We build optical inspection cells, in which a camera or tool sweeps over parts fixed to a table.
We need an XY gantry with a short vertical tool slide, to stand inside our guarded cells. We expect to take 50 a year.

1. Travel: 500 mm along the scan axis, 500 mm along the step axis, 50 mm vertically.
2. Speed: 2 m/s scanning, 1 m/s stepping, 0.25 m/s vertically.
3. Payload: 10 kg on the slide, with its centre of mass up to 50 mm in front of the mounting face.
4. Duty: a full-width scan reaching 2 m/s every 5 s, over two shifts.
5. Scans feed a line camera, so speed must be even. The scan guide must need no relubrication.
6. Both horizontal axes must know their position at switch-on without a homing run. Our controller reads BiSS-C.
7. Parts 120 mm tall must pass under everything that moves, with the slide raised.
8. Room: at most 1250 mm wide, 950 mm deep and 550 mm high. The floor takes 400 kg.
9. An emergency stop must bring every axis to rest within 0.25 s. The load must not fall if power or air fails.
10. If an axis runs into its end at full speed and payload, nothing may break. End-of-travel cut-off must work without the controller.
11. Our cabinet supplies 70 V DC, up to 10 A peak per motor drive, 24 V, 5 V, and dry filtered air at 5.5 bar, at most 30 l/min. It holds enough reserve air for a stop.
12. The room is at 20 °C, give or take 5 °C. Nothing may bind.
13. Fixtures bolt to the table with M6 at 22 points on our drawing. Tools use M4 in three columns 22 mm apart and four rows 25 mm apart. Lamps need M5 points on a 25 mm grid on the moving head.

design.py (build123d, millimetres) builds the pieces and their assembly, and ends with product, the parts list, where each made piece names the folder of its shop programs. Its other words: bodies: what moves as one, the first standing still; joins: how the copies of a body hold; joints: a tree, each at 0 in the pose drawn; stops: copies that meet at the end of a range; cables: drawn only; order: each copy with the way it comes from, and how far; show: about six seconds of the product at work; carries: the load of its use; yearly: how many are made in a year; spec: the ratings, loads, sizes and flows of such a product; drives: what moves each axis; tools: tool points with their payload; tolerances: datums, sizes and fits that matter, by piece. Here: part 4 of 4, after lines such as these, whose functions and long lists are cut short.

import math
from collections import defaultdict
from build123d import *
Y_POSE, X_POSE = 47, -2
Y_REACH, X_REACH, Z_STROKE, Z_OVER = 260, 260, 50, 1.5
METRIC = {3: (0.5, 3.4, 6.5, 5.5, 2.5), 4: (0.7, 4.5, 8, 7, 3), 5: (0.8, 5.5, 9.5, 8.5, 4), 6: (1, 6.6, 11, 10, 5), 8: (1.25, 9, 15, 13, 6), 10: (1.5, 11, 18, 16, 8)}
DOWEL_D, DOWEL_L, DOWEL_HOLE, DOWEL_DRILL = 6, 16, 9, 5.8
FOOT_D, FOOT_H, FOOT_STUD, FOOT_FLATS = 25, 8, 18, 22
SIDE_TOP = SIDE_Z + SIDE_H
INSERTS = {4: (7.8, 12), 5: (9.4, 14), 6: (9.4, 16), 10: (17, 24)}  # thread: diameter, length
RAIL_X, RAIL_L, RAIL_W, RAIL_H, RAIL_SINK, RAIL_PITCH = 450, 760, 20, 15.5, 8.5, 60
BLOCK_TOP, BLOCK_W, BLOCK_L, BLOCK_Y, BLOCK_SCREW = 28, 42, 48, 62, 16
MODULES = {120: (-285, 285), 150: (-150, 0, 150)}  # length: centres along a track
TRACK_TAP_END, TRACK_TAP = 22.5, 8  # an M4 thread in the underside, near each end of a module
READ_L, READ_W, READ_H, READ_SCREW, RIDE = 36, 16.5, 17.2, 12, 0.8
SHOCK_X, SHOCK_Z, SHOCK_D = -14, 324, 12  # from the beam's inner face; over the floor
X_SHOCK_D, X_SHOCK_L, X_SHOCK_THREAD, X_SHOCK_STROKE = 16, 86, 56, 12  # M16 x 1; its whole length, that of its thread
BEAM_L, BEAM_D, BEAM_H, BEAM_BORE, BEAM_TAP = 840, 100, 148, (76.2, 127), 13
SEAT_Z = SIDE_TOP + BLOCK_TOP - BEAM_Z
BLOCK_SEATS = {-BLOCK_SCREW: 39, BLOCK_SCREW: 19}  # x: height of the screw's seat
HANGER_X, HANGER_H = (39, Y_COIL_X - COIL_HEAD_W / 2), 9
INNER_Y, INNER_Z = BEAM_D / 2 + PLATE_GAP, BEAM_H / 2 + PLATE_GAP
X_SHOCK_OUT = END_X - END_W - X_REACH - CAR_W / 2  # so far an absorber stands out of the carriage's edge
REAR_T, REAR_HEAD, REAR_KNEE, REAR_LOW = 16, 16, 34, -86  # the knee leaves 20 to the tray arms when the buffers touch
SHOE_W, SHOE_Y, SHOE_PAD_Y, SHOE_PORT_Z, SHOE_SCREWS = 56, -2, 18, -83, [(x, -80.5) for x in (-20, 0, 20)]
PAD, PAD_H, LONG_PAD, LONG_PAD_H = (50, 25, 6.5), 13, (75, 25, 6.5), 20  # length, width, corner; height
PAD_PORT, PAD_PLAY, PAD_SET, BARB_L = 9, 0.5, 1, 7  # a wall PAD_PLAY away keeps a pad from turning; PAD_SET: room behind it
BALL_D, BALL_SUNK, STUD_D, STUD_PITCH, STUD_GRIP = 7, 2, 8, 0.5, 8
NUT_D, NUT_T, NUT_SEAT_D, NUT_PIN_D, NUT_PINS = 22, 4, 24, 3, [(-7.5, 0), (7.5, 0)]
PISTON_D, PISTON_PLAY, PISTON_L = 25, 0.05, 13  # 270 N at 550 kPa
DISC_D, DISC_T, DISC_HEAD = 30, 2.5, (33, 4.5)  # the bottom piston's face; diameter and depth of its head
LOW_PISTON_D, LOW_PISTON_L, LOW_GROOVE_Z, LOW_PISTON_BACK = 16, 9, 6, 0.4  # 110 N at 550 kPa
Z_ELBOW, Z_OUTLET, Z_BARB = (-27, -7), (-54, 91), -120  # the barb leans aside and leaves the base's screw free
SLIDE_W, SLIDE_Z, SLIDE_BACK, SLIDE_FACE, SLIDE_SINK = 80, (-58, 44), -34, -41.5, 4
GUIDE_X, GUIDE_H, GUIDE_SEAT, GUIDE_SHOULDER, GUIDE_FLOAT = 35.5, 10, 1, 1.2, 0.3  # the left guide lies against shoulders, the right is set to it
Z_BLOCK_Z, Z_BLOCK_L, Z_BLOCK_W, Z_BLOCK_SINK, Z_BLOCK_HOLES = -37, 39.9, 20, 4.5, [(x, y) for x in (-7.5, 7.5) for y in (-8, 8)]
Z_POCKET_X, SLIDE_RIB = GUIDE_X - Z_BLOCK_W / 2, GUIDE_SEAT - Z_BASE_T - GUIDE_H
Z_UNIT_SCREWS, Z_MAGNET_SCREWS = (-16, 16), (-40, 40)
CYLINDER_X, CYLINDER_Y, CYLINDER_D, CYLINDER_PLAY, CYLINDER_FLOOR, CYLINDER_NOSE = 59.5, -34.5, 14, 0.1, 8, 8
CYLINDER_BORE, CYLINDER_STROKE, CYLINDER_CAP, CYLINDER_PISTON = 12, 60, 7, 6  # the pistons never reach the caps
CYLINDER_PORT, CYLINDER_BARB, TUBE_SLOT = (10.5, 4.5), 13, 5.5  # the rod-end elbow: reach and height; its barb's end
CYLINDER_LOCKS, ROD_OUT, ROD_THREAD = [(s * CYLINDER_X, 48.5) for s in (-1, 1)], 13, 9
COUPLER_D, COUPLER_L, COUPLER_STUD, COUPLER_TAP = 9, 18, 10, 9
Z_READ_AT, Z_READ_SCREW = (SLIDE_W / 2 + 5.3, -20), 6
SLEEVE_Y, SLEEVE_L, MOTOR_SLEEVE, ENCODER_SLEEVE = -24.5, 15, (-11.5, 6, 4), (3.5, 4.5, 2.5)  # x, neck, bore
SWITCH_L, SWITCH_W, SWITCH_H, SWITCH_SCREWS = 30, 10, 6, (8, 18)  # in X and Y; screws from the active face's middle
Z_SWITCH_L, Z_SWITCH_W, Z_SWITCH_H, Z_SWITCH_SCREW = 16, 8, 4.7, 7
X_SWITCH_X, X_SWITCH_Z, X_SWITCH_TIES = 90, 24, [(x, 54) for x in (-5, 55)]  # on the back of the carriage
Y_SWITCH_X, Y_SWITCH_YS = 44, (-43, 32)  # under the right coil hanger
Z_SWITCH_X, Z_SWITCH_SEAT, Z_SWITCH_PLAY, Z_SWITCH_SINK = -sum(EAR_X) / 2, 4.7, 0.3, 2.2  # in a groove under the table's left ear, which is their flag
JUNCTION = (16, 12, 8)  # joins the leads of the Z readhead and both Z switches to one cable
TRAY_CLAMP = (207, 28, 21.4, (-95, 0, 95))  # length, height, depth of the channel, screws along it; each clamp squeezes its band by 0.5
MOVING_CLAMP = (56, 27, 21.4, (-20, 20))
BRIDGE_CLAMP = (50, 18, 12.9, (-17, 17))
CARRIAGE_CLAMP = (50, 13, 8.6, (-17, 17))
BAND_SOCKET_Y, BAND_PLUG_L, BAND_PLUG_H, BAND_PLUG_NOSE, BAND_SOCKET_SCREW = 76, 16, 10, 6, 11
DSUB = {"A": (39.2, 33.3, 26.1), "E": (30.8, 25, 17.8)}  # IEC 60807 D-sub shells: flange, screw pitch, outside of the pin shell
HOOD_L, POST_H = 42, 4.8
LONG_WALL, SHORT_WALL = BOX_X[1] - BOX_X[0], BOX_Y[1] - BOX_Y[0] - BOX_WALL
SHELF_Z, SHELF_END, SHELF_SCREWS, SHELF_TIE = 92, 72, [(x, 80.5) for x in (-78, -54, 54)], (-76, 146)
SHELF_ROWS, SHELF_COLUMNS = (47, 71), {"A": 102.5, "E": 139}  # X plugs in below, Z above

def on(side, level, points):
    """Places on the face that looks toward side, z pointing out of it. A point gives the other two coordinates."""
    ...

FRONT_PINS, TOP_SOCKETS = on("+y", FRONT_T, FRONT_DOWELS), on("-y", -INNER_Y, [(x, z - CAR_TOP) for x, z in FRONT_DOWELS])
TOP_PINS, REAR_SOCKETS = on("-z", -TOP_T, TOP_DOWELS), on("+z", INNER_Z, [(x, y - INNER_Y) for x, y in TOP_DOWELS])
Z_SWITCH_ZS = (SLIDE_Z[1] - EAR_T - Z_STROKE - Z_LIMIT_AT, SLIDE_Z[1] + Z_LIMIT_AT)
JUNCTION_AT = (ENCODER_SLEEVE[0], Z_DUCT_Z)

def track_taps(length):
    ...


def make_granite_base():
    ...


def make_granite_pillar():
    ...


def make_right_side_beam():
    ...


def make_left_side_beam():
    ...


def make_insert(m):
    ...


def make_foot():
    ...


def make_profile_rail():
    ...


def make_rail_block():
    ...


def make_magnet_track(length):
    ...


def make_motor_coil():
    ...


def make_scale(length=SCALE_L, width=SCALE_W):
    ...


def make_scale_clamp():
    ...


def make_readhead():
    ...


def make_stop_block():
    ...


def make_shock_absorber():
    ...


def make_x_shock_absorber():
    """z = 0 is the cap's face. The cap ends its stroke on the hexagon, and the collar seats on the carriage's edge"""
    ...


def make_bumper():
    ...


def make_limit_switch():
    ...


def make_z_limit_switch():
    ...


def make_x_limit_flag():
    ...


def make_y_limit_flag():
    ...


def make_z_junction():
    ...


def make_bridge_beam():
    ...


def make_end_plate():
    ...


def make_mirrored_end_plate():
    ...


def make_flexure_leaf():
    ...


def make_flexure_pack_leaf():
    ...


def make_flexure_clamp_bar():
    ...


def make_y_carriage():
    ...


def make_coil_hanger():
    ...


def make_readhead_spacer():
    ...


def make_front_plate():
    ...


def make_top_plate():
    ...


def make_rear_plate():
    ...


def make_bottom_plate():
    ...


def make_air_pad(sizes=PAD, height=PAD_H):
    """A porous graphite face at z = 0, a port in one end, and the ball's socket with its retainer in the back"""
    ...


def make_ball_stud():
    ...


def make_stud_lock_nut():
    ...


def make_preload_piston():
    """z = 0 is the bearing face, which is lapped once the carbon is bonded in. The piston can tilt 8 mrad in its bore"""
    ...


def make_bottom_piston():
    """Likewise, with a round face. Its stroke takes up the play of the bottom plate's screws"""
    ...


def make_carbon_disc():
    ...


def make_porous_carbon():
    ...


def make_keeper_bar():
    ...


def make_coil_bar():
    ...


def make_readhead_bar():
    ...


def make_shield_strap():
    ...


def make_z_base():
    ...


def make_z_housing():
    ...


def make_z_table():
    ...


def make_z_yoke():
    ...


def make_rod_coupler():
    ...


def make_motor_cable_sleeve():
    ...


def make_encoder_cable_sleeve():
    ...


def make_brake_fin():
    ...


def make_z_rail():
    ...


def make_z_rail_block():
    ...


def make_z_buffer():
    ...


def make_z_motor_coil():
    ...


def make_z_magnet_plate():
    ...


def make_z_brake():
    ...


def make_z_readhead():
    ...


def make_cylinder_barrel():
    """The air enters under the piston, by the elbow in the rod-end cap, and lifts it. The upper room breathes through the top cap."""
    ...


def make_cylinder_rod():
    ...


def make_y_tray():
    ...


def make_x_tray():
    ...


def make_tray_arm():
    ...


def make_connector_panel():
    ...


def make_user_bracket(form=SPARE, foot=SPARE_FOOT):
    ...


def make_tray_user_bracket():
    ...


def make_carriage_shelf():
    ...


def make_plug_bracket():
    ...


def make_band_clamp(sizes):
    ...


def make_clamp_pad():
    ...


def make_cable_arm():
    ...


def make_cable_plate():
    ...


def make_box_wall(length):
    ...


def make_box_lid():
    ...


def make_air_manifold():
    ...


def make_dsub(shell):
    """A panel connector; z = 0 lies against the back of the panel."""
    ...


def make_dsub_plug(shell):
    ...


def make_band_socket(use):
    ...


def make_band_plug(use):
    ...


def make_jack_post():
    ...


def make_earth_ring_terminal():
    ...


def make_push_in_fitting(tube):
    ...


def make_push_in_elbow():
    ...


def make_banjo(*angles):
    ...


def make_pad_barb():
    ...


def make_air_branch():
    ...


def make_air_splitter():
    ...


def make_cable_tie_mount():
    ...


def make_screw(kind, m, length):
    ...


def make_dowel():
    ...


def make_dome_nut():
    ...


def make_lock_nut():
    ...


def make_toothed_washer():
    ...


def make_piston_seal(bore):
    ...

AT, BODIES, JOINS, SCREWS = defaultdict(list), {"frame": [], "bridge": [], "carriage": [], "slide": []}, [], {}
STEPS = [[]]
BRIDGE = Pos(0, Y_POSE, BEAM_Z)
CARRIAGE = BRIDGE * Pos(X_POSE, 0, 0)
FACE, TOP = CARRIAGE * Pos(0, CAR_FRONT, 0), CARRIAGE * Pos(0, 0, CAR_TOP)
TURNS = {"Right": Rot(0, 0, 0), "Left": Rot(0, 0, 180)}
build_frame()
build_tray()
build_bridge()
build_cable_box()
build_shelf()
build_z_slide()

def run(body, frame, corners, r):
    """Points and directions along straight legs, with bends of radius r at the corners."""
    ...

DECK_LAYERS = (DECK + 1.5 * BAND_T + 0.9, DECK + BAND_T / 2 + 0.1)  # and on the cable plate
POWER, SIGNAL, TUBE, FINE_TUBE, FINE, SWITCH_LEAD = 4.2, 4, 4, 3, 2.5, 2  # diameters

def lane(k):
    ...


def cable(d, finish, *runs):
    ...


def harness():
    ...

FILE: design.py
def limit_leads():
    """The switches' leads join their axis' encoder cable at its nearest connector"""
    tail, ways = SWITCH_L - SWITCH_W / 2, []
    # Y: under the coil hanger, and up through the cable plate beside the right encoder's lead
    x, z, (front, rear), deck, socket = RAIL_X + Y_SWITCH_X, SEAT_Z - HANGER_H - SWITCH_H / 2, Y_SWITCH_YS, DECK_LAYERS[1] + 3.5, lane(4)[0]
    for start, side, end in (([(x, front + tail, z), (x, -12, z), (x - 4, 2, z), (x - 4, 17, z), (x - 7, 26, z)], x - 7, socket + 1.2), ([(x, rear + tail, z)], x, socket - 1)):
        y = 114 + end - socket
        ways.append(("bridge", BRIDGE, [*start, (side, 94, z), (side, y, z + 19), (end, y, z + 19), (end, y, deck), (end, BAND_SOCKET_Y + BAND_PLUG_L, deck)]))
    # X: under the rear plate's head, and over the encoder's lead into its plug
    y, z, plug, (py, pz) = INNER_Y + REAR_T + SWITCH_H / 2, X_SWITCH_Z + tail, SHELF_END + POST_H + HOOD_L - 2, (SHELF_COLUMNS["E"], SHELF_ROWS[0] + 2.9)
    for s, across in ((-1, [(68, y, z + 6.3), (82, y + 2.2, z + 6.3)]), (1, [])):
        x, turn = s * X_SWITCH_X, plug + 12.4 + 1.1 * s
        ways.append(("carriage", CARRIAGE, [(x, y, z), (x, y, z + 6.3), *across, (104.5 + s, y + 1.1 * (1 - s), z + 6.3), (113 + s, 80 - 1.1 * s, 62), (turn, 80 - 1.1 * s, 62),
                                            (turn, py + 1.1 * s, pz + 0.7), (plug, py + 1.1 * s, pz)]))
    # Z: along their groove and the duct to the junction
    y, (jx, jz) = -Z_SWITCH_SEAT - Z_SWITCH_H / 2, JUNCTION_AT
    for s, z in zip((-1, 1), Z_SWITCH_ZS):
        ways.append(("carriage", FACE, [(Z_SWITCH_X, y, z - s * (Z_SWITCH_L - Z_SWITCH_W / 2)), (Z_SWITCH_X, y, jz + 2 * s), (jx - JUNCTION[0] / 2, y, jz + 2 * s)]))
    return [cable(SWITCH_LEAD, "black plastic", run(*way, 3.1 * SWITCH_LEAD)) for way in ways]


# ======== Pieces

def made(folder, finish, material="aluminium 6061-T6", **more):
    return {"folder": folder, "material": material, "finish": finish, **more}


def bought(name, material, finish, grams, *threads):
    return {"bought": name, "material": material, "finish": finish, "grams": grams, **({"threads": sum(threads, [])} if threads else {})}


def threads(places, d, length, male=False, pitch=None):
    return [{"male": male, "d": d, "pitch": pitch or METRIC[d][0], "from": list(p.position), "to": list((p * Pos(0, 0, -length)).position)} for p in places]


def stem(d, length):
    return threads([Pos()], d, length, male=True)


BLACK, BRIGHT, SATIN, STONE = "#303031 anodised aluminium", "#c4c4c2 anodised aluminium", "#96979a anodised aluminium", "#3b3b3a granite"
SAGE, STEEL, SHEET_ALLOY = "#a9aca3 anodised aluminium", "stainless steel", "aluminium 5052-H32"
RAIL = "profile rail and carriage 20, two short blocks, 760 long, 7.2 kN"
MOTOR = "ironless linear motor, three-phase, 70 V, 2.9 A, 58 N rated, 200 N peak"
Z_MOTOR = "flat iron-core linear motor, three-phase, 70 V, 1.5 A, 38 N rated, 115 N peak"
GUIDE = "profile rail and carriage miniature 9, long, preloaded, 100 long, 2.55 kN"
CYLINDER = "low-friction air cylinder 12 x 60, pull type, barbed elbow at the rod end, vented cap, 55 N at 5.5 bar"
AIR_PAD = "porous graphite air bearing pad 25 x {} on captive ball stud M8x0.5, {} N at 5.5 bar"
BAND_COUPLINGS = {"Motor": "keyed latching wire-to-wire connector, 12-way, 3 mm pitch, 12 A 250 V", "Encoder": "keyed latching shielded wire-to-wire connector, 16-way, 1 mm pitch, 1 A"}
DARK_SCREWS = {("Cap", 4, 30), ("Cap", 4, 40), ("Cap", 5, 20), ("Cap", 5, 16), ("Cap", 5, 25), ("Cap", 5, 45), ("Cap", 3, 8), ("Cap", 3, 12), ("Cap", 3, 16), ("Countersunk", 5, 14), ("Set", 4, 4), ("Set", 5, 5)}
STANDARDS = {"Cap": "ISO4762", "Button": "ISO7380", "Countersunk": "ISO10642", "Set": "ISO4026"}
PIECES = {
    **{f"Insert M{m}": made(f"insert_m{m}", "blackened steel" if m == 6 else STEEL, "stainless steel 303", threads=threads([Pos()], m, length)) for m, (_, length) in INSERTS.items()},
    "Foot": made("foot", STEEL, "stainless steel 303", threads=stem(10, FOOT_STUD)),
    "Stop block": made("stop_block", "#555553 anodised aluminium"),
    "Bridge beam": made("bridge_beam", BLACK),
    "End plate": made("end_plate", SATIN),
    "Mirrored end plate": made("mirrored_end_plate", SATIN),
    "Flexure leaf": made("flexure_leaf", STEEL, "stainless spring steel 301"),
    "Flexure pack leaf": made("flexure_pack_leaf", STEEL, "stainless spring steel 301"),
    "Flexure clamp bar": made("flexure_clamp_bar", STEEL, "stainless spring steel 301"),
    "Y carriage": made("y_carriage", SATIN),
    "Y coil hanger": made("coil_hanger", BRIGHT),
    "Y readhead spacer": made("readhead_spacer", BRIGHT),
    "Carriage front plate": made("front_plate", BLACK),
    "Carriage top plate": made("top_plate", BLACK),
    "Carriage rear plate": made("rear_plate", BLACK),
    "Carriage bottom plate": made("bottom_plate", BLACK),
    "Stud lock nut": made("stud_lock_nut", STEEL, "stainless steel 303", threads=threads([Pos(0, 0, NUT_T)], STUD_D, NUT_T, pitch=STUD_PITCH)),
    "Preload piston": made("preload_piston", BRIGHT),
    "Bottom piston": made("bottom_piston", BRIGHT),
    "Keeper bar": made("keeper_bar", SATIN),
    "X coil bar": made("coil_bar", BRIGHT),
    "X readhead bar": made("readhead_bar", BRIGHT),
    "Shield strap": made("shield_strap", STEEL, "stainless steel 304"),
    "Z base": made("z_base", BLACK),
    "Z housing": made("z_housing", BRIGHT),
    "Z table": made("z_table", BLACK),
    "Z yoke": made("z_yoke", BLACK, "aluminium 7075-T6"),
    "Rod coupler": made("rod_coupler", STEEL, "stainless steel 303", threads=stem(4, COUPLER_STUD) + threads([Pos(0, 0, COUPLER_L)], 4, COUPLER_TAP)),
    "Brake fin": made("brake_fin", STEEL, "stainless steel 304"),
    "Y cable tray": made("y_tray", "#deddd6 anodised aluminium", SHEET_ALLOY),
    "X cable tray": made("x_tray", BRIGHT, SHEET_ALLOY),
    "Tray arm": made("tray_arm", BLACK),

    "Connector panel": made("connector_panel", SATIN, SHEET_ALLOY),
    "User connector bracket": made("user_bracket", SAGE, SHEET_ALLOY),
    "Tray user bracket": made("tray_user_bracket", SAGE, SHEET_ALLOY),
    "Plug bracket": made("plug_bracket", SAGE, SHEET_ALLOY),
    "Carriage shelf": made("carriage_shelf", "#c9cfda anodised aluminium", SHEET_ALLOY),
    **{f"{name} band clamp": made(f"{name.lower()}_band_clamp", BLACK) for name in ("Tray", "Moving", "Bridge", "Carriage")},
    "Clamp pad": made("clamp_pad", "black rubber", "rubber EPDM"),
    "Cable arm": made("cable_arm", SATIN),
    "Cable plate": made("cable_plate", SATIN),
    "Long box wall": made("long_box_wall", BLACK),
    "Short box wall": made("short_box_wall", BLACK),
    "Box lid": made("box_lid", BLACK, SHEET_ALLOY),
    "Air manifold": made("air_manifold", BRIGHT),
    "X limit flag": made("x_limit_flag", "zinc steel", "steel DC01"),
    "Y limit flag": made("y_limit_flag", "zinc steel", "mild steel S235"),
    "Granite base": bought("granite surface plate DIN 876 grade 00, 1000 x 800 x 100, drilled to order", "granite", STONE, 243500),
    "Granite pillar": bought("granite riser block 70 x 125 x 155, ground as a set", "granite", STONE, 4030),
    **{f"{hand} granite beam": bought(f"granite straight edge 800 x 72 x 75, drilled to order, {hand.lower()}", "granite", STONE, 13000) for hand in TURNS},
    "Profile rail": bought(RAIL, "bearing steel", "ground steel", 1580),
    "Rail block": bought(RAIL, "bearing steel", "ground steel", 150, threads(on("+z", BLOCK_TOP, [(x, 0) for x in BLOCK_SEATS]), 5, 7.5)),
    **{f"Magnet track {length}": bought(f"{MOTOR}: magnet track {length}", "steel", "#b4b3ae nickel", 4.8 * length, threads(track_taps(length), 4, TRACK_TAP)) for length in MODULES},
    "Linear motor coil": bought(f"{MOTOR}: coil with thermistor", "copper in epoxy", "black plastic", 162),
    "Encoder scale": bought("absolute encoder tape scale, steel, self-adhesive, 600 long", STEEL, "#b5ad2e paint", 14),
    "Scale end clamp": bought("tape scale end clamp, bonded", "aluminium", SATIN, 0.5),
    "Encoder readhead": bought("absolute linear encoder readhead, BiSS-C, 1 nm, 5 V 0.25 A", "aluminium", SATIN, 18, threads(on("+z", 0, [(-READ_SCREW, 0), (READ_SCREW, 0)]), 3, 7.5)),
    "Shock absorber": bought("hydraulic shock absorber M12x1, stroke 12, 20 J, with buffer cap", "steel", "blackened steel", 55, threads([Pos(0, 0, 84)], SHOCK_D, 64, True, 1)),
    "X shock absorber, thread lock": bought("hydraulic shock absorber M16x1, self-compensating, stroke 12, 40 J, with collar and buffer cap", "steel", "blackened steel", 80,
                                            threads([Pos(0, 0, X_SHOCK_OUT + X_SHOCK_THREAD)], X_SHOCK_D, X_SHOCK_THREAD, True, 1)),
    "Limit switch": bought("flat inductive proximity sensor 30 x 10 x 6, flush, range 3 mm, PNP normally closed, 24 V 10 mA", "zinc", "black paint", 6),
    "Z limit switch": bought("flat inductive proximity sensor 16 x 8 x 4.7, flush, range 2.5 mm, PNP normally closed, 24 V 10 mA", STEEL, STEEL, 3,
                             threads(on("-z", 0, [(0, Z_SWITCH_SCREW)]), 3, Z_SWITCH_H)),
    "Z junction connector": bought("keyed shielded miniature junction connector, 9-way to three leads, 1 mm pitch, 1 A", "brass", "nickel", 4, threads(on("-z", 0, [(0, 0)]), 3, 6)),
    "Buffer": bought("polyurethane buffer 13 x 21 with M4 stud", "TPU", "#9a9a96 plastic", 5, stem(4, 6)),
    "Porous carbon": bought("porous graphite air bearing plate 25 x 50 x 4, lapped", "graphite", "dark grey plastic", 8.5),
    "Porous carbon disc": bought("porous graphite air bearing disc 30 x 2.5, lapped", "graphite", "dark grey plastic", 3),
    **{name: bought(AIR_PAD.format(length, load), "aluminium", SATIN, grams, threads(on("+x", length / 2, [(0, PAD_PORT)]), 3, 5))
       for name, length, load, grams in (("Air pad", PAD[0], 280, 38), ("Long air pad", LONG_PAD[0], 420, 90))},
    **{name: bought(AIR_PAD.format(length, load), STEEL, STEEL, 6, threads([Pos(0, 0, PAD_SET + STUD_GRIP + NUT_T)], STUD_D, STUD_GRIP + NUT_T, True, STUD_PITCH))
       for name, length, load in (("Ball stud", PAD[0], 280), ("Long pad ball stud", LONG_PAD[0], 420))},
    "Piston O-ring": {"bought": "ORING 22x1.5", "material": "rubber NBR"},
    "Bottom piston O-ring": {"bought": "ORING 13x1.5", "material": "rubber NBR"},
    "Dowel": {"bought": f"ISO2338 {DOWEL_D}x{DOWEL_L}"},
    "Dome nut": {"bought": "DIN1587 M4"},
    "Lock nut": {"bought": "ISO4035 M4"},
    "Toothed washer": bought("toothed lock washer DIN 6797 A 4.3", STEEL, STEEL, 0.1),
    "Z rail block": bought(GUIDE, "bearing steel", "ground steel", 26, threads(on("+z", GUIDE_H, Z_BLOCK_HOLES), 3, 3)),
    "Z rail": bought(GUIDE, "bearing steel", "ground steel", 38),
    "Z buffer": bought("self-adhesive polyurethane buffer 8 x 6", "TPU", "black plastic", 0.4),
    "Z motor coil": bought(f"{Z_MOTOR}: coil with thermistor", "steel and copper", "black plastic", 150, threads(on("+y", 0, [(0, z) for z in Z_UNIT_SCREWS]), 3, 7.5)),
    "Z magnet plate": bought(f"{Z_MOTOR}: magnet plate", "steel", "nickel", 152, threads(on("-y", 0, [(0, z) for z in Z_MAGNET_SCREWS]), 3, 5.5)),
    "Z brake": bought("spring-applied caliper brake, 150 N, released by 24 V 6 W", "steel", "blackened steel", 95, threads(on("+y", 0, [(0, z) for z in Z_UNIT_SCREWS]), 3, 7.5)),
    "Z encoder readhead": bought("miniature optical linear encoder readhead, 5 V 0.1 A", "aluminium", SATIN, 5, threads(on("-y", 0, [(0, -Z_READ_SCREW), (0, Z_READ_SCREW)]), 3, 6.5)),
    "Z encoder scale": bought("encoder tape scale, steel, self-adhesive, 70 long", STEEL, STEEL, 1),
    "Balance cylinder barrel": bought(CYLINDER, STEEL, STEEL, 38),
    "Balance cylinder rod": bought(CYLINDER, STEEL, STEEL, 10, threads([Pos(0, 0, ROD_THREAD - CYLINDER_FLOOR - ROD_OUT)], 4, ROD_THREAD, True)),
    **{f"{use} connector": bought(f"D-sub {pins} panel connector with metal hood", "zinc", finish, 30, threads(on("+z", 0, [(s * DSUB[shell][1] / 2, 0) for s in (-1, 1)]), 3, 3))
       for shell, use, pins, finish in (("A", "Motor", "15-pin, turned contacts 7.5 A,", "#aab0b8 nickel"), ("E", "Encoder", "9-pin", "nickel"))},
    "Motor plug": bought("D-sub 15-pin, turned contacts 7.5 A, plug with metal hood", "zinc", "nickel", 32),
    "Encoder plug": bought("D-sub 9-pin plug with metal hood", "zinc", "nickel", 26),
    **{f"{use} band socket": bought(name, "PBT", "black plastic", 4, threads(on("-z", 0, [(0, BAND_SOCKET_SCREW)]), 3, 5)) for use, name in BAND_COUPLINGS.items()},
    **{f"{use} band plug": bought(name, "PBT", "black plastic", 4) for use, name in BAND_COUPLINGS.items()},
    "Jack post": bought("D-sub jack post M3", "brass", "nickel", 1, stem(3, 5), threads([Pos(0, 0, POST_H)], 3, 4)),
    "Earth ring terminal": bought("crimp ring terminal DIN 46234 M4, 1.5 mm2, protective earth", "copper", "tin", 0.8),
    **{name: bought(f"push-in pneumatic fitting M5 with gasket, inner hexagon, {tube} mm tube, 10 bar", "brass", "#6f6e6a nickel", 3, stem(5, 4))
       for name, tube in (("Push-in fitting", TUBE), ("Small push-in fitting", FINE_TUBE))},
    "Push-in elbow": bought("miniature push-in elbow M5, 3 mm tube, 10 bar", "brass", "white plastic", 3, stem(5, 3.5)),
    **{f"Banjo {kind}": bought(f"barbed banjo {kind} M5 with captive sealing washers, 3 mm tube, 10 bar", "brass", "nickel", 3.5, stem(5, 3.5)) for kind in ("elbow", "tee", "corner")},
    "Pad barb": bought("barbed hose fitting M3 with gasket, 3 mm tube", "brass", "nickel", 0.5, stem(3, 3)),
    "Air branch": bought("push-in four-way branch, 3 mm tube, 10 bar", "brass", "nickel", 12),
    "Air splitter": bought("miniature barbed air manifold, five ways, 3 mm tube", "aluminium", BRIGHT, 10),
    **{f"{use} cable sleeve": bought(f"sleeved rubber grommet for {bore} mm cable", "rubber EPDM", "light grey rubber", 0.5) for use, (*_, bore) in (("Motor", MOTOR_SLEEVE), ("Encoder", ENCODER_SLEEVE))},
    "Cable tie mount": bought("cable tie saddle, M3 screw or adhesive", "PA6", "white plastic", 0.5),
    **{name: {"bought": f"{STANDARDS[kind]} M{m}x{length}", "finish": "blackened steel" if (kind, m, length) in DARK_SCREWS else STEEL} for name, (kind, m, length) in SCREWS.items()},
}


def copies(piece, shape):
    return [at * shape for at in AT[piece]]


def placed(holes):
    """Each pair of the carriage's dowel holes is reamed in one set-up, to a close position."""
    return {"features": [{"at": list((p * Pos(0, 0, -DOWEL_HOLE / 2)).position), "position": 0.025} for p in holes]}


def air_way(frame, inlet, outlet, bore=1.5):
    return {"of": "air", "bar": 5.5, "in": list((frame * Pos(*inlet)).position), "out": list((frame * Pos(*outlet)).position), "bore": bore}


def screws(*size):
    return copies(next(name for name in SCREWS if SCREWS[name] == size), make_screw(*size))


if __name__ == "__main__":
    assembly = Compound(children=[
        AT["Granite base"][0] * make_granite_base(),  # Granite base-1
        *copies("Insert M6", make_insert(6)),  # Insert M6
        *copies("Insert M10", make_insert(10)),  # Insert M10
        *copies("Granite pillar", make_granite_pillar()),  # Granite pillar
        AT["Right granite beam"][0] * make_right_side_beam(),  # Right granite beam-1
        *copies("Insert M4", make_insert(4)),  # Insert M4
        *copies("Insert M5", make_insert(5)),  # Insert M5
        AT["Left granite beam"][0] * make_left_side_beam(),  # Left granite beam-1
        *copies("Foot", make_foot()),  # Foot
        *copies("Profile rail", make_profile_rail()),  # Profile rail
        *copies("Rail block", make_rail_block()),  # Rail block
        *copies("Encoder scale", make_scale()),  # Encoder scale
        *copies("Scale end clamp", make_scale_clamp()),  # Scale end clamp
        *copies("Magnet track 120", make_magnet_track(120)),  # Magnet track 120
        *copies("Magnet track 150", make_magnet_track(150)),  # Magnet track 150
        *copies("Stop block", make_stop_block()),  # Stop block
        *copies("Shock absorber", make_shock_absorber()),  # Shock absorber
        *copies("X shock absorber, thread lock", make_x_shock_absorber()),  # X shock absorber, thread lock
        *copies("Buffer", make_bumper()),  # Buffer
        *copies("Limit switch", make_limit_switch()),  # Limit switch
        *copies("Z limit switch", make_z_limit_switch()),  # Z limit switch
        *copies("X limit flag", make_x_limit_flag()),  # X limit flag
        *copies("Y limit flag", make_y_limit_flag()),  # Y limit flag
        AT["Z junction connector"][0] * make_z_junction(),  # Z junction connector-1
        AT["Y cable tray"][0] * make_y_tray(),  # Y cable tray-1
        *copies("Toothed washer", make_toothed_washer()),  # Toothed washer
        *copies("Earth ring terminal", make_earth_ring_terminal()),  # Earth ring terminal
        *copies("Dome nut", make_dome_nut()),  # Dome nut
        AT["Tray band clamp"][0] * make_band_clamp(TRAY_CLAMP),  # Tray band clamp-1
        *copies("Clamp pad", make_clamp_pad()),  # Clamp pad
        AT["Connector panel"][0] * make_connector_panel(),  # Connector panel-1
        *copies("Air manifold", make_air_manifold()),  # Air manifold
        *copies("Push-in fitting", make_push_in_fitting(TUBE)),  # Push-in fitting
        *copies("Motor connector", make_dsub("A")),  # Motor connector
        *copies("Jack post", make_jack_post()),  # Jack post
        *copies("Encoder connector", make_dsub("E")),  # Encoder connector
        AT["Tray user bracket"][0] * make_tray_user_bracket(),  # Tray user bracket-1
        AT["Bridge beam"][0] * make_bridge_beam(),  # Bridge beam-1
        AT["Carriage front plate"][0] * make_front_plate(),  # Carriage front plate-1
        *copies("Air pad", make_air_pad()),  # Air pad
        *copies("Ball stud", make_ball_stud()),  # Ball stud
        AT["Long air pad"][0] * make_air_pad(LONG_PAD, LONG_PAD_H),  # Long air pad-1
        AT["Long pad ball stud"][0] * make_ball_stud(),  # Long pad ball stud-1
        *copies("Stud lock nut", make_stud_lock_nut()),  # Stud lock nut
        *copies("Porous carbon", make_porous_carbon()),  # Porous carbon
        *copies("Pad barb", make_pad_barb()),  # Pad barb
        AT["X coil bar"][0] * make_coil_bar(),  # X coil bar-1
        *copies("Linear motor coil", make_motor_coil()),  # Linear motor coil
        AT["X readhead bar"][0] * make_readhead_bar(),  # X readhead bar-1
        *copies("Encoder readhead", make_readhead()),  # Encoder readhead
        *copies("Dowel", make_dowel()),  # Dowel
        AT["Carriage top plate"][0] * make_top_plate(),  # Carriage top plate-1
        AT["Air splitter"][0] * make_air_splitter(),  # Air splitter-1
        AT["Carriage rear plate"][0] * make_rear_plate(),  # Carriage rear plate-1
        *copies("Preload piston", make_preload_piston()),  # Preload piston
        *copies("Piston O-ring", make_piston_seal(PISTON_D)),  # Piston O-ring
        AT["Bottom piston"][0] * make_bottom_piston(),  # Bottom piston-1
        AT["Porous carbon disc"][0] * make_carbon_disc(),  # Porous carbon disc-1
        AT["Bottom piston O-ring"][0] * make_piston_seal(LOW_PISTON_D),  # Bottom piston O-ring-1
        *copies("Banjo tee", make_banjo(0, 180)),  # Banjo tee
        AT["Carriage bottom plate"][0] * make_bottom_plate(),  # Carriage bottom plate-1
        *copies("Banjo elbow", make_banjo(0)),  # Banjo elbow
        *copies("Keeper bar", make_keeper_bar()),  # Keeper bar
        AT["Air branch"][0] * make_air_branch(),  # Air branch-1
        *copies("Cable tie mount", make_cable_tie_mount()),  # Cable tie mount
        *copies("Shield strap", make_shield_strap()),  # Shield strap
        *copies("End plate", make_end_plate()),  # End plate
        *copies("Mirrored end plate", make_mirrored_end_plate()),  # Mirrored end plate
        *copies("Y carriage", make_y_carriage()),  # Y carriage
        *copies("Flexure leaf", make_flexure_leaf()),  # Flexure leaf
        *copies("Flexure clamp bar", make_flexure_clamp_bar()),  # Flexure clamp bar
        *copies("Y readhead spacer", make_readhead_spacer()),  # Y readhead spacer
        *copies("Y coil hanger", make_coil_hanger()),  # Y coil hanger
        *copies("Flexure pack leaf", make_flexure_pack_leaf()),  # Flexure pack leaf
        *copies("Tray arm", make_tray_arm()),  # Tray arm
        AT["X cable tray"][0] * make_x_tray(),  # X cable tray-1
        AT["Bridge band clamp"][0] * make_band_clamp(BRIDGE_CLAMP),  # Bridge band clamp-1
        AT["Cable arm"][0] * make_cable_arm(),  # Cable arm-1
        AT["Cable plate"][0] * make_cable_plate(),  # Cable plate-1
        AT["Moving band clamp"][0] * make_band_clamp(MOVING_CLAMP),  # Moving band clamp-1
        AT["Long box wall"][0] * make_box_wall(LONG_WALL),  # Long box wall-1
        *copies("Short box wall", make_box_wall(SHORT_WALL)),  # Short box wall
        AT["Box lid"][0] * make_box_lid(),  # Box lid-1
        AT["Carriage shelf"][0] * make_carriage_shelf(),  # Carriage shelf-1
        AT["Plug bracket"][0] * make_plug_bracket(),  # Plug bracket-1
        AT["User connector bracket"][0] * make_user_bracket(),  # User connector bracket-1
        *copies("Small push-in fitting", make_push_in_fitting(FINE_TUBE)),  # Small push-in fitting
        AT["Motor band socket"][0] * make_band_socket("Motor"),  # Motor band socket-1
        AT["Motor band plug"][0] * make_band_plug("Motor"),  # Motor band plug-1
        AT["Encoder band socket"][0] * make_band_socket("Encoder"),  # Encoder band socket-1
        AT["Encoder band plug"][0] * make_band_plug("Encoder"),  # Encoder band plug-1
        AT["Carriage band clamp"][0] * make_band_clamp(CARRIAGE_CLAMP),  # Carriage band clamp-1
        AT["Z base"][0] * make_z_base(),  # Z base-1
        AT["Push-in elbow"][0] * make_push_in_elbow(),  # Push-in elbow-1
        AT["Banjo corner"][0] * make_banjo(0, Z_BARB),  # Banjo corner-1
        AT["Z motor coil"][0] * make_z_motor_coil(),  # Z motor coil-1
        AT["Z brake"][0] * make_z_brake(),  # Z brake-1
        AT["Z table"][0] * make_z_table(),  # Z table-1
        AT["Z magnet plate"][0] * make_z_magnet_plate(),  # Z magnet plate-1
        AT["Brake fin"][0] * make_brake_fin(),  # Brake fin-1
        AT["Z encoder scale"][0] * make_scale(Z_STROKE + 20, 6),  # Z encoder scale-1
        *copies("Z rail", make_z_rail()),  # Z rail
        *copies("Z rail block", make_z_rail_block()),  # Z rail block
        *copies("Z buffer", make_z_buffer()),  # Z buffer
        AT["Z housing"][0] * make_z_housing(),  # Z housing-1
        AT["Z encoder readhead"][0] * make_z_readhead(),  # Z encoder readhead-1
        *copies("Balance cylinder barrel", make_cylinder_barrel()),  # Balance cylinder barrel
        *copies("Balance cylinder rod", make_cylinder_rod()),  # Balance cylinder rod
        AT["Motor cable sleeve"][0] * make_motor_cable_sleeve(),  # Motor cable sleeve-1
        AT["Encoder cable sleeve"][0] * make_encoder_cable_sleeve(),  # Encoder cable sleeve-1
        *copies("Lock nut", make_lock_nut()),  # Lock nut
        *copies("Rod coupler", make_rod_coupler()),  # Rod coupler
        AT["Z yoke"][0] * make_z_yoke(),  # Z yoke-1
        *copies("Motor plug", make_dsub_plug("A")),  # Motor plug
        *copies("Encoder plug", make_dsub_plug("E")),  # Encoder plug
        *screws("Button", 3, 6),  # Button screw M3x6, thread lock
        *screws("Button", 3, 8),  # Button screw M3x8, thread lock
        *screws("Button", 3, 16),  # Button screw M3x16, thread lock
        *screws("Button", 4, 8),  # Button screw M4x8, thread lock
        *screws("Button", 4, 10),  # Button screw M4x10, thread lock
        *screws("Cap", 3, 6),  # Cap screw M3x6, thread lock
        *screws("Cap", 3, 8),  # Cap screw M3x8, thread lock
        *screws("Cap", 3, 10),  # Cap screw M3x10, thread lock
        *screws("Cap", 3, 12),  # Cap screw M3x12, thread lock
        *screws("Cap", 3, 14),  # Cap screw M3x14, thread lock
        *screws("Cap", 3, 16),  # Cap screw M3x16, thread lock
        *screws("Cap", 3, 20),  # Cap screw M3x20, thread lock
        *screws("Cap", 3, 35),  # Cap screw M3x35, thread lock
        *screws("Cap", 3, 40),  # Cap screw M3x40, thread lock
        *screws("Cap", 4, 12),  # Cap screw M4x12, thread lock
        *screws("Cap", 4, 20),  # Cap screw M4x20, thread lock
        *screws("Cap", 4, 25),  # Cap screw M4x25, thread lock
        *screws("Cap", 4, 30),  # Cap screw M4x30, thread lock
        *screws("Cap", 4, 40),  # Cap screw M4x40, thread lock
        *screws("Cap", 5, 16),  # Cap screw M5x16, thread lock
        *screws("Cap", 5, 20),  # Cap screw M5x20, thread lock
        *screws("Cap", 5, 25),  # Cap screw M5x25, thread lock
        *screws("Cap", 5, 30),  # Cap screw M5x30, thread lock
        *screws("Cap", 5, 45),  # Cap screw M5x45, thread lock
        *screws("Cap", 10, 240),  # Cap screw M10x240, thread lock
        *screws("Countersunk", 3, 8),  # Countersunk screw M3x8, thread lock
        *screws("Countersunk", 3, 12),  # Countersunk screw M3x12, thread lock
        *screws("Countersunk", 4, 16),  # Countersunk screw M4x16, thread lock
        *screws("Countersunk", 5, 14),  # Countersunk screw M5x14, thread lock
        *screws("Set", 3, 3),  # Set screw M3x3, thread lock
        *screws("Set", 4, 4),  # Set screw M4x4, thread lock
        *screws("Set", 5, 5),  # Set screw M5x5, thread lock
    ])

Y_RANGE, X_RANGE, Z_RANGE = [-Y_REACH - Y_POSE, Y_REACH - Y_POSE], [-X_REACH - X_POSE, X_REACH - X_POSE], [-Z_STROKE - Z_OVER, Z_OVER]
TOOL_POINT = list((FACE * Pos(0, SLIDE_FACE, -12.5)).position)

product = {
    "name": "Granite XY gantry robot with air-bearing bridge and Z slide",
    "yearly": 50,
    "pieces": PIECES,
    "bodies": BODIES,
    "joins": JOINS,
    "joints": [{"name": "Y", "type": "slide", "on": "frame", "moves": "bridge", "at": [0, Y_POSE, SIDE_TOP + RAIL_H], "axis": [0, 1, 0], "range": Y_RANGE},
               {"name": "X", "type": "slide", "on": "bridge", "moves": "carriage", "at": list(CARRIAGE.position), "axis": [1, 0, 0], "range": X_RANGE},
               {"name": "Z", "type": "slide", "on": "carriage", "moves": "slide", "at": list((FACE * Pos(0, SLIDE_RIB + GUIDE_H / 2, Z_BLOCK_Z)).position), "axis": [0, 0, 1], "range": Z_RANGE}],
    # In a crash the absorbers give 12, and the buffers bear for the last 3 of that in Y and the last 7 in X; the ranges end at the first touch
    "stops": [{"joint": "Y", "at": Y_RANGE[0], "between": ["End plate-1", "Shock absorber-1"]},
              {"joint": "Y", "at": Y_RANGE[1], "between": ["Mirrored end plate-1", "Shock absorber-2"]},
              {"joint": "X", "at": X_RANGE[0], "between": ["X shock absorber, thread lock-1", "Mirrored end plate-2"]},
              {"joint": "X", "at": X_RANGE[1], "between": ["X shock absorber, thread lock-2", "End plate-1"]},
              {"joint": "Z", "at": Z_RANGE[0], "between": ["Z table-1", "Z buffer-1"]},
              {"joint": "Z", "at": Z_RANGE[1], "between": ["Z table-1", "Z buffer-3"]}],
    # In Z two air cylinders carry up to 111 N, set to the weight of table and payload, so the motor only accelerates them. If the air fails,
    "drives": [{"joint": "Y", "by": ["Magnet track 150-2", "Linear motor coil-2"], "rated": 116, "peak": 400, "speed": 1000},
               {"joint": "X", "by": ["Magnet track 150-8", "Linear motor coil-1"], "rated": 58, "peak": 200, "speed": 2000},
               {"joint": "Z", "by": ["Z motor coil-1", "Z magnet plate-1"], "rated": 38, "peak": 115, "speed": 250, "brake": True}],
    "tools": [{"on": "Z table-1", "at": TOOL_POINT, "payload_kg": 10}],
    "carries": [{"on": ["Z table-1"], "newtons": 98}],
    # Supply, all from the controller's cabinet through the connector panel:
    #   70 V DC bus, four drives: X, right Y and left Y motor 2.9 A rated, 10 A peak; Z motor 1.5 A, 4.5 A. Each has a motor connector
    #     (X, Z, right Y, left Y from below) of 15 contacts at 7.5 A: two for each phase, three for earth, two for the coil's thermistor
    #     and two for a brake. The band unplugs at its far ends: X and Z at the carriage's shelf, both Y at the cable plate (12 A a contact).
    #   Protective earth: the cabinet's leads go to the studs of tray and panel; wires go on to both Y tracks, the bridge, its tray and the carriage.
    #   5 V, 0.85 A: four readheads, each on the encoder connector beside its motor's.
    #   24 V, 0.25 A: the Z drive's brake output, on a pair of its own in the Z motor's cable.
    #   24 V, 0.06 A: six limit switches, normally closed, on the plus and minus limit inputs of their drives; the Y pair stops both Y drives.
    #     Each pair takes three cores (24 V, plus limit, minus limit) beside the readhead's six in the cable and connector of the X, Z and right Y
    #     encoder, and shares their 0 V. An open switch or a broken lead makes the drive brake and block that direction, whatever the encoder
    #     and the controller say. A drive that faults shorts its windings, and in Z drops the brake.
    #   Air, 550 kPa, under 30 l/min: ports 3 and 4 of the tray's manifold take bearing air and balance air; the other three are spare.
    #   The cabinet holds the fuses, the air filter, a reservoir behind a check valve, and the balance regulator. Its two-channel emergency stop
    #     is of category 1 (IEC 60204-1): the drives brake at peak force, X from 2 m/s with 10 kg in 0.18 s and 180 mm, Y in 0.1 s and 50 mm;
    #     after 0.3 s it cuts the 70 V, shorts the windings and drops the brake, and the air stays on. Every move keeps its braking distance
    #     to the end of travel. The pressure switch and a power cut start the same stop, on the reservoir and on the bus's buffer module.
    #     A following error in Z, as when the tool is lost, drops the brake. The machine is open, and runs inside its user's guard.
    "cables": harness() + limit_leads(),
    "tolerances": {"Carriage front plate": placed(FRONT_PINS), "Carriage top plate": placed(TOP_PINS + TOP_SOCKETS), "Carriage rear plate": placed(REAR_SOCKETS)},
    # The carriage goes onto the beam with its studs backed off and its pistons home. With the air on, the studs are then set from outside
    "order": STEPS[0],
    "show": [{"move": {"X": -240, "Y": 150}, "seconds": 1}, {"move": {"Z": -50}, "seconds": 0.4}, {"move": {"X": 240}, "seconds": 0.9}, {"move": {"Y": 20}, "seconds": 0.5},
             {"move": {"X": -240}, "seconds": 0.9}, {"move": {"Y": -120}, "seconds": 0.5}, {"move": {"X": 240}, "seconds": 0.9}, {"move": {"Z": 0}, "seconds": 0.4},
             {"move": {"X": 0, "Y": 0}, "seconds": 0.8}],
    "spec": {"grams": 350000, "size": [1093, 861, 484], "volts": 70,
             "flows": [air_way(CARRIAGE, (SHOE_W / 2 - 6, SHOE_PAD_Y, SHOE_PORT_Z), (0, SHOE_PAD_Y, -BEAM_H / 2 - DISC_HEAD[1]), 0.8),
                       air_way(AT["Balance cylinder barrel"][0], (0, CYLINDER_PORT[0], CYLINDER_BARB - 1), (0, 4, CYLINDER_CAP + 3), 1.2),
                       air_way(FACE, (*Z_ELBOW, Z_OUTLET[1] + 3), (Z_OUTLET[0], Z_ELBOW[1] - 5, Z_OUTLET[1]))]},
}
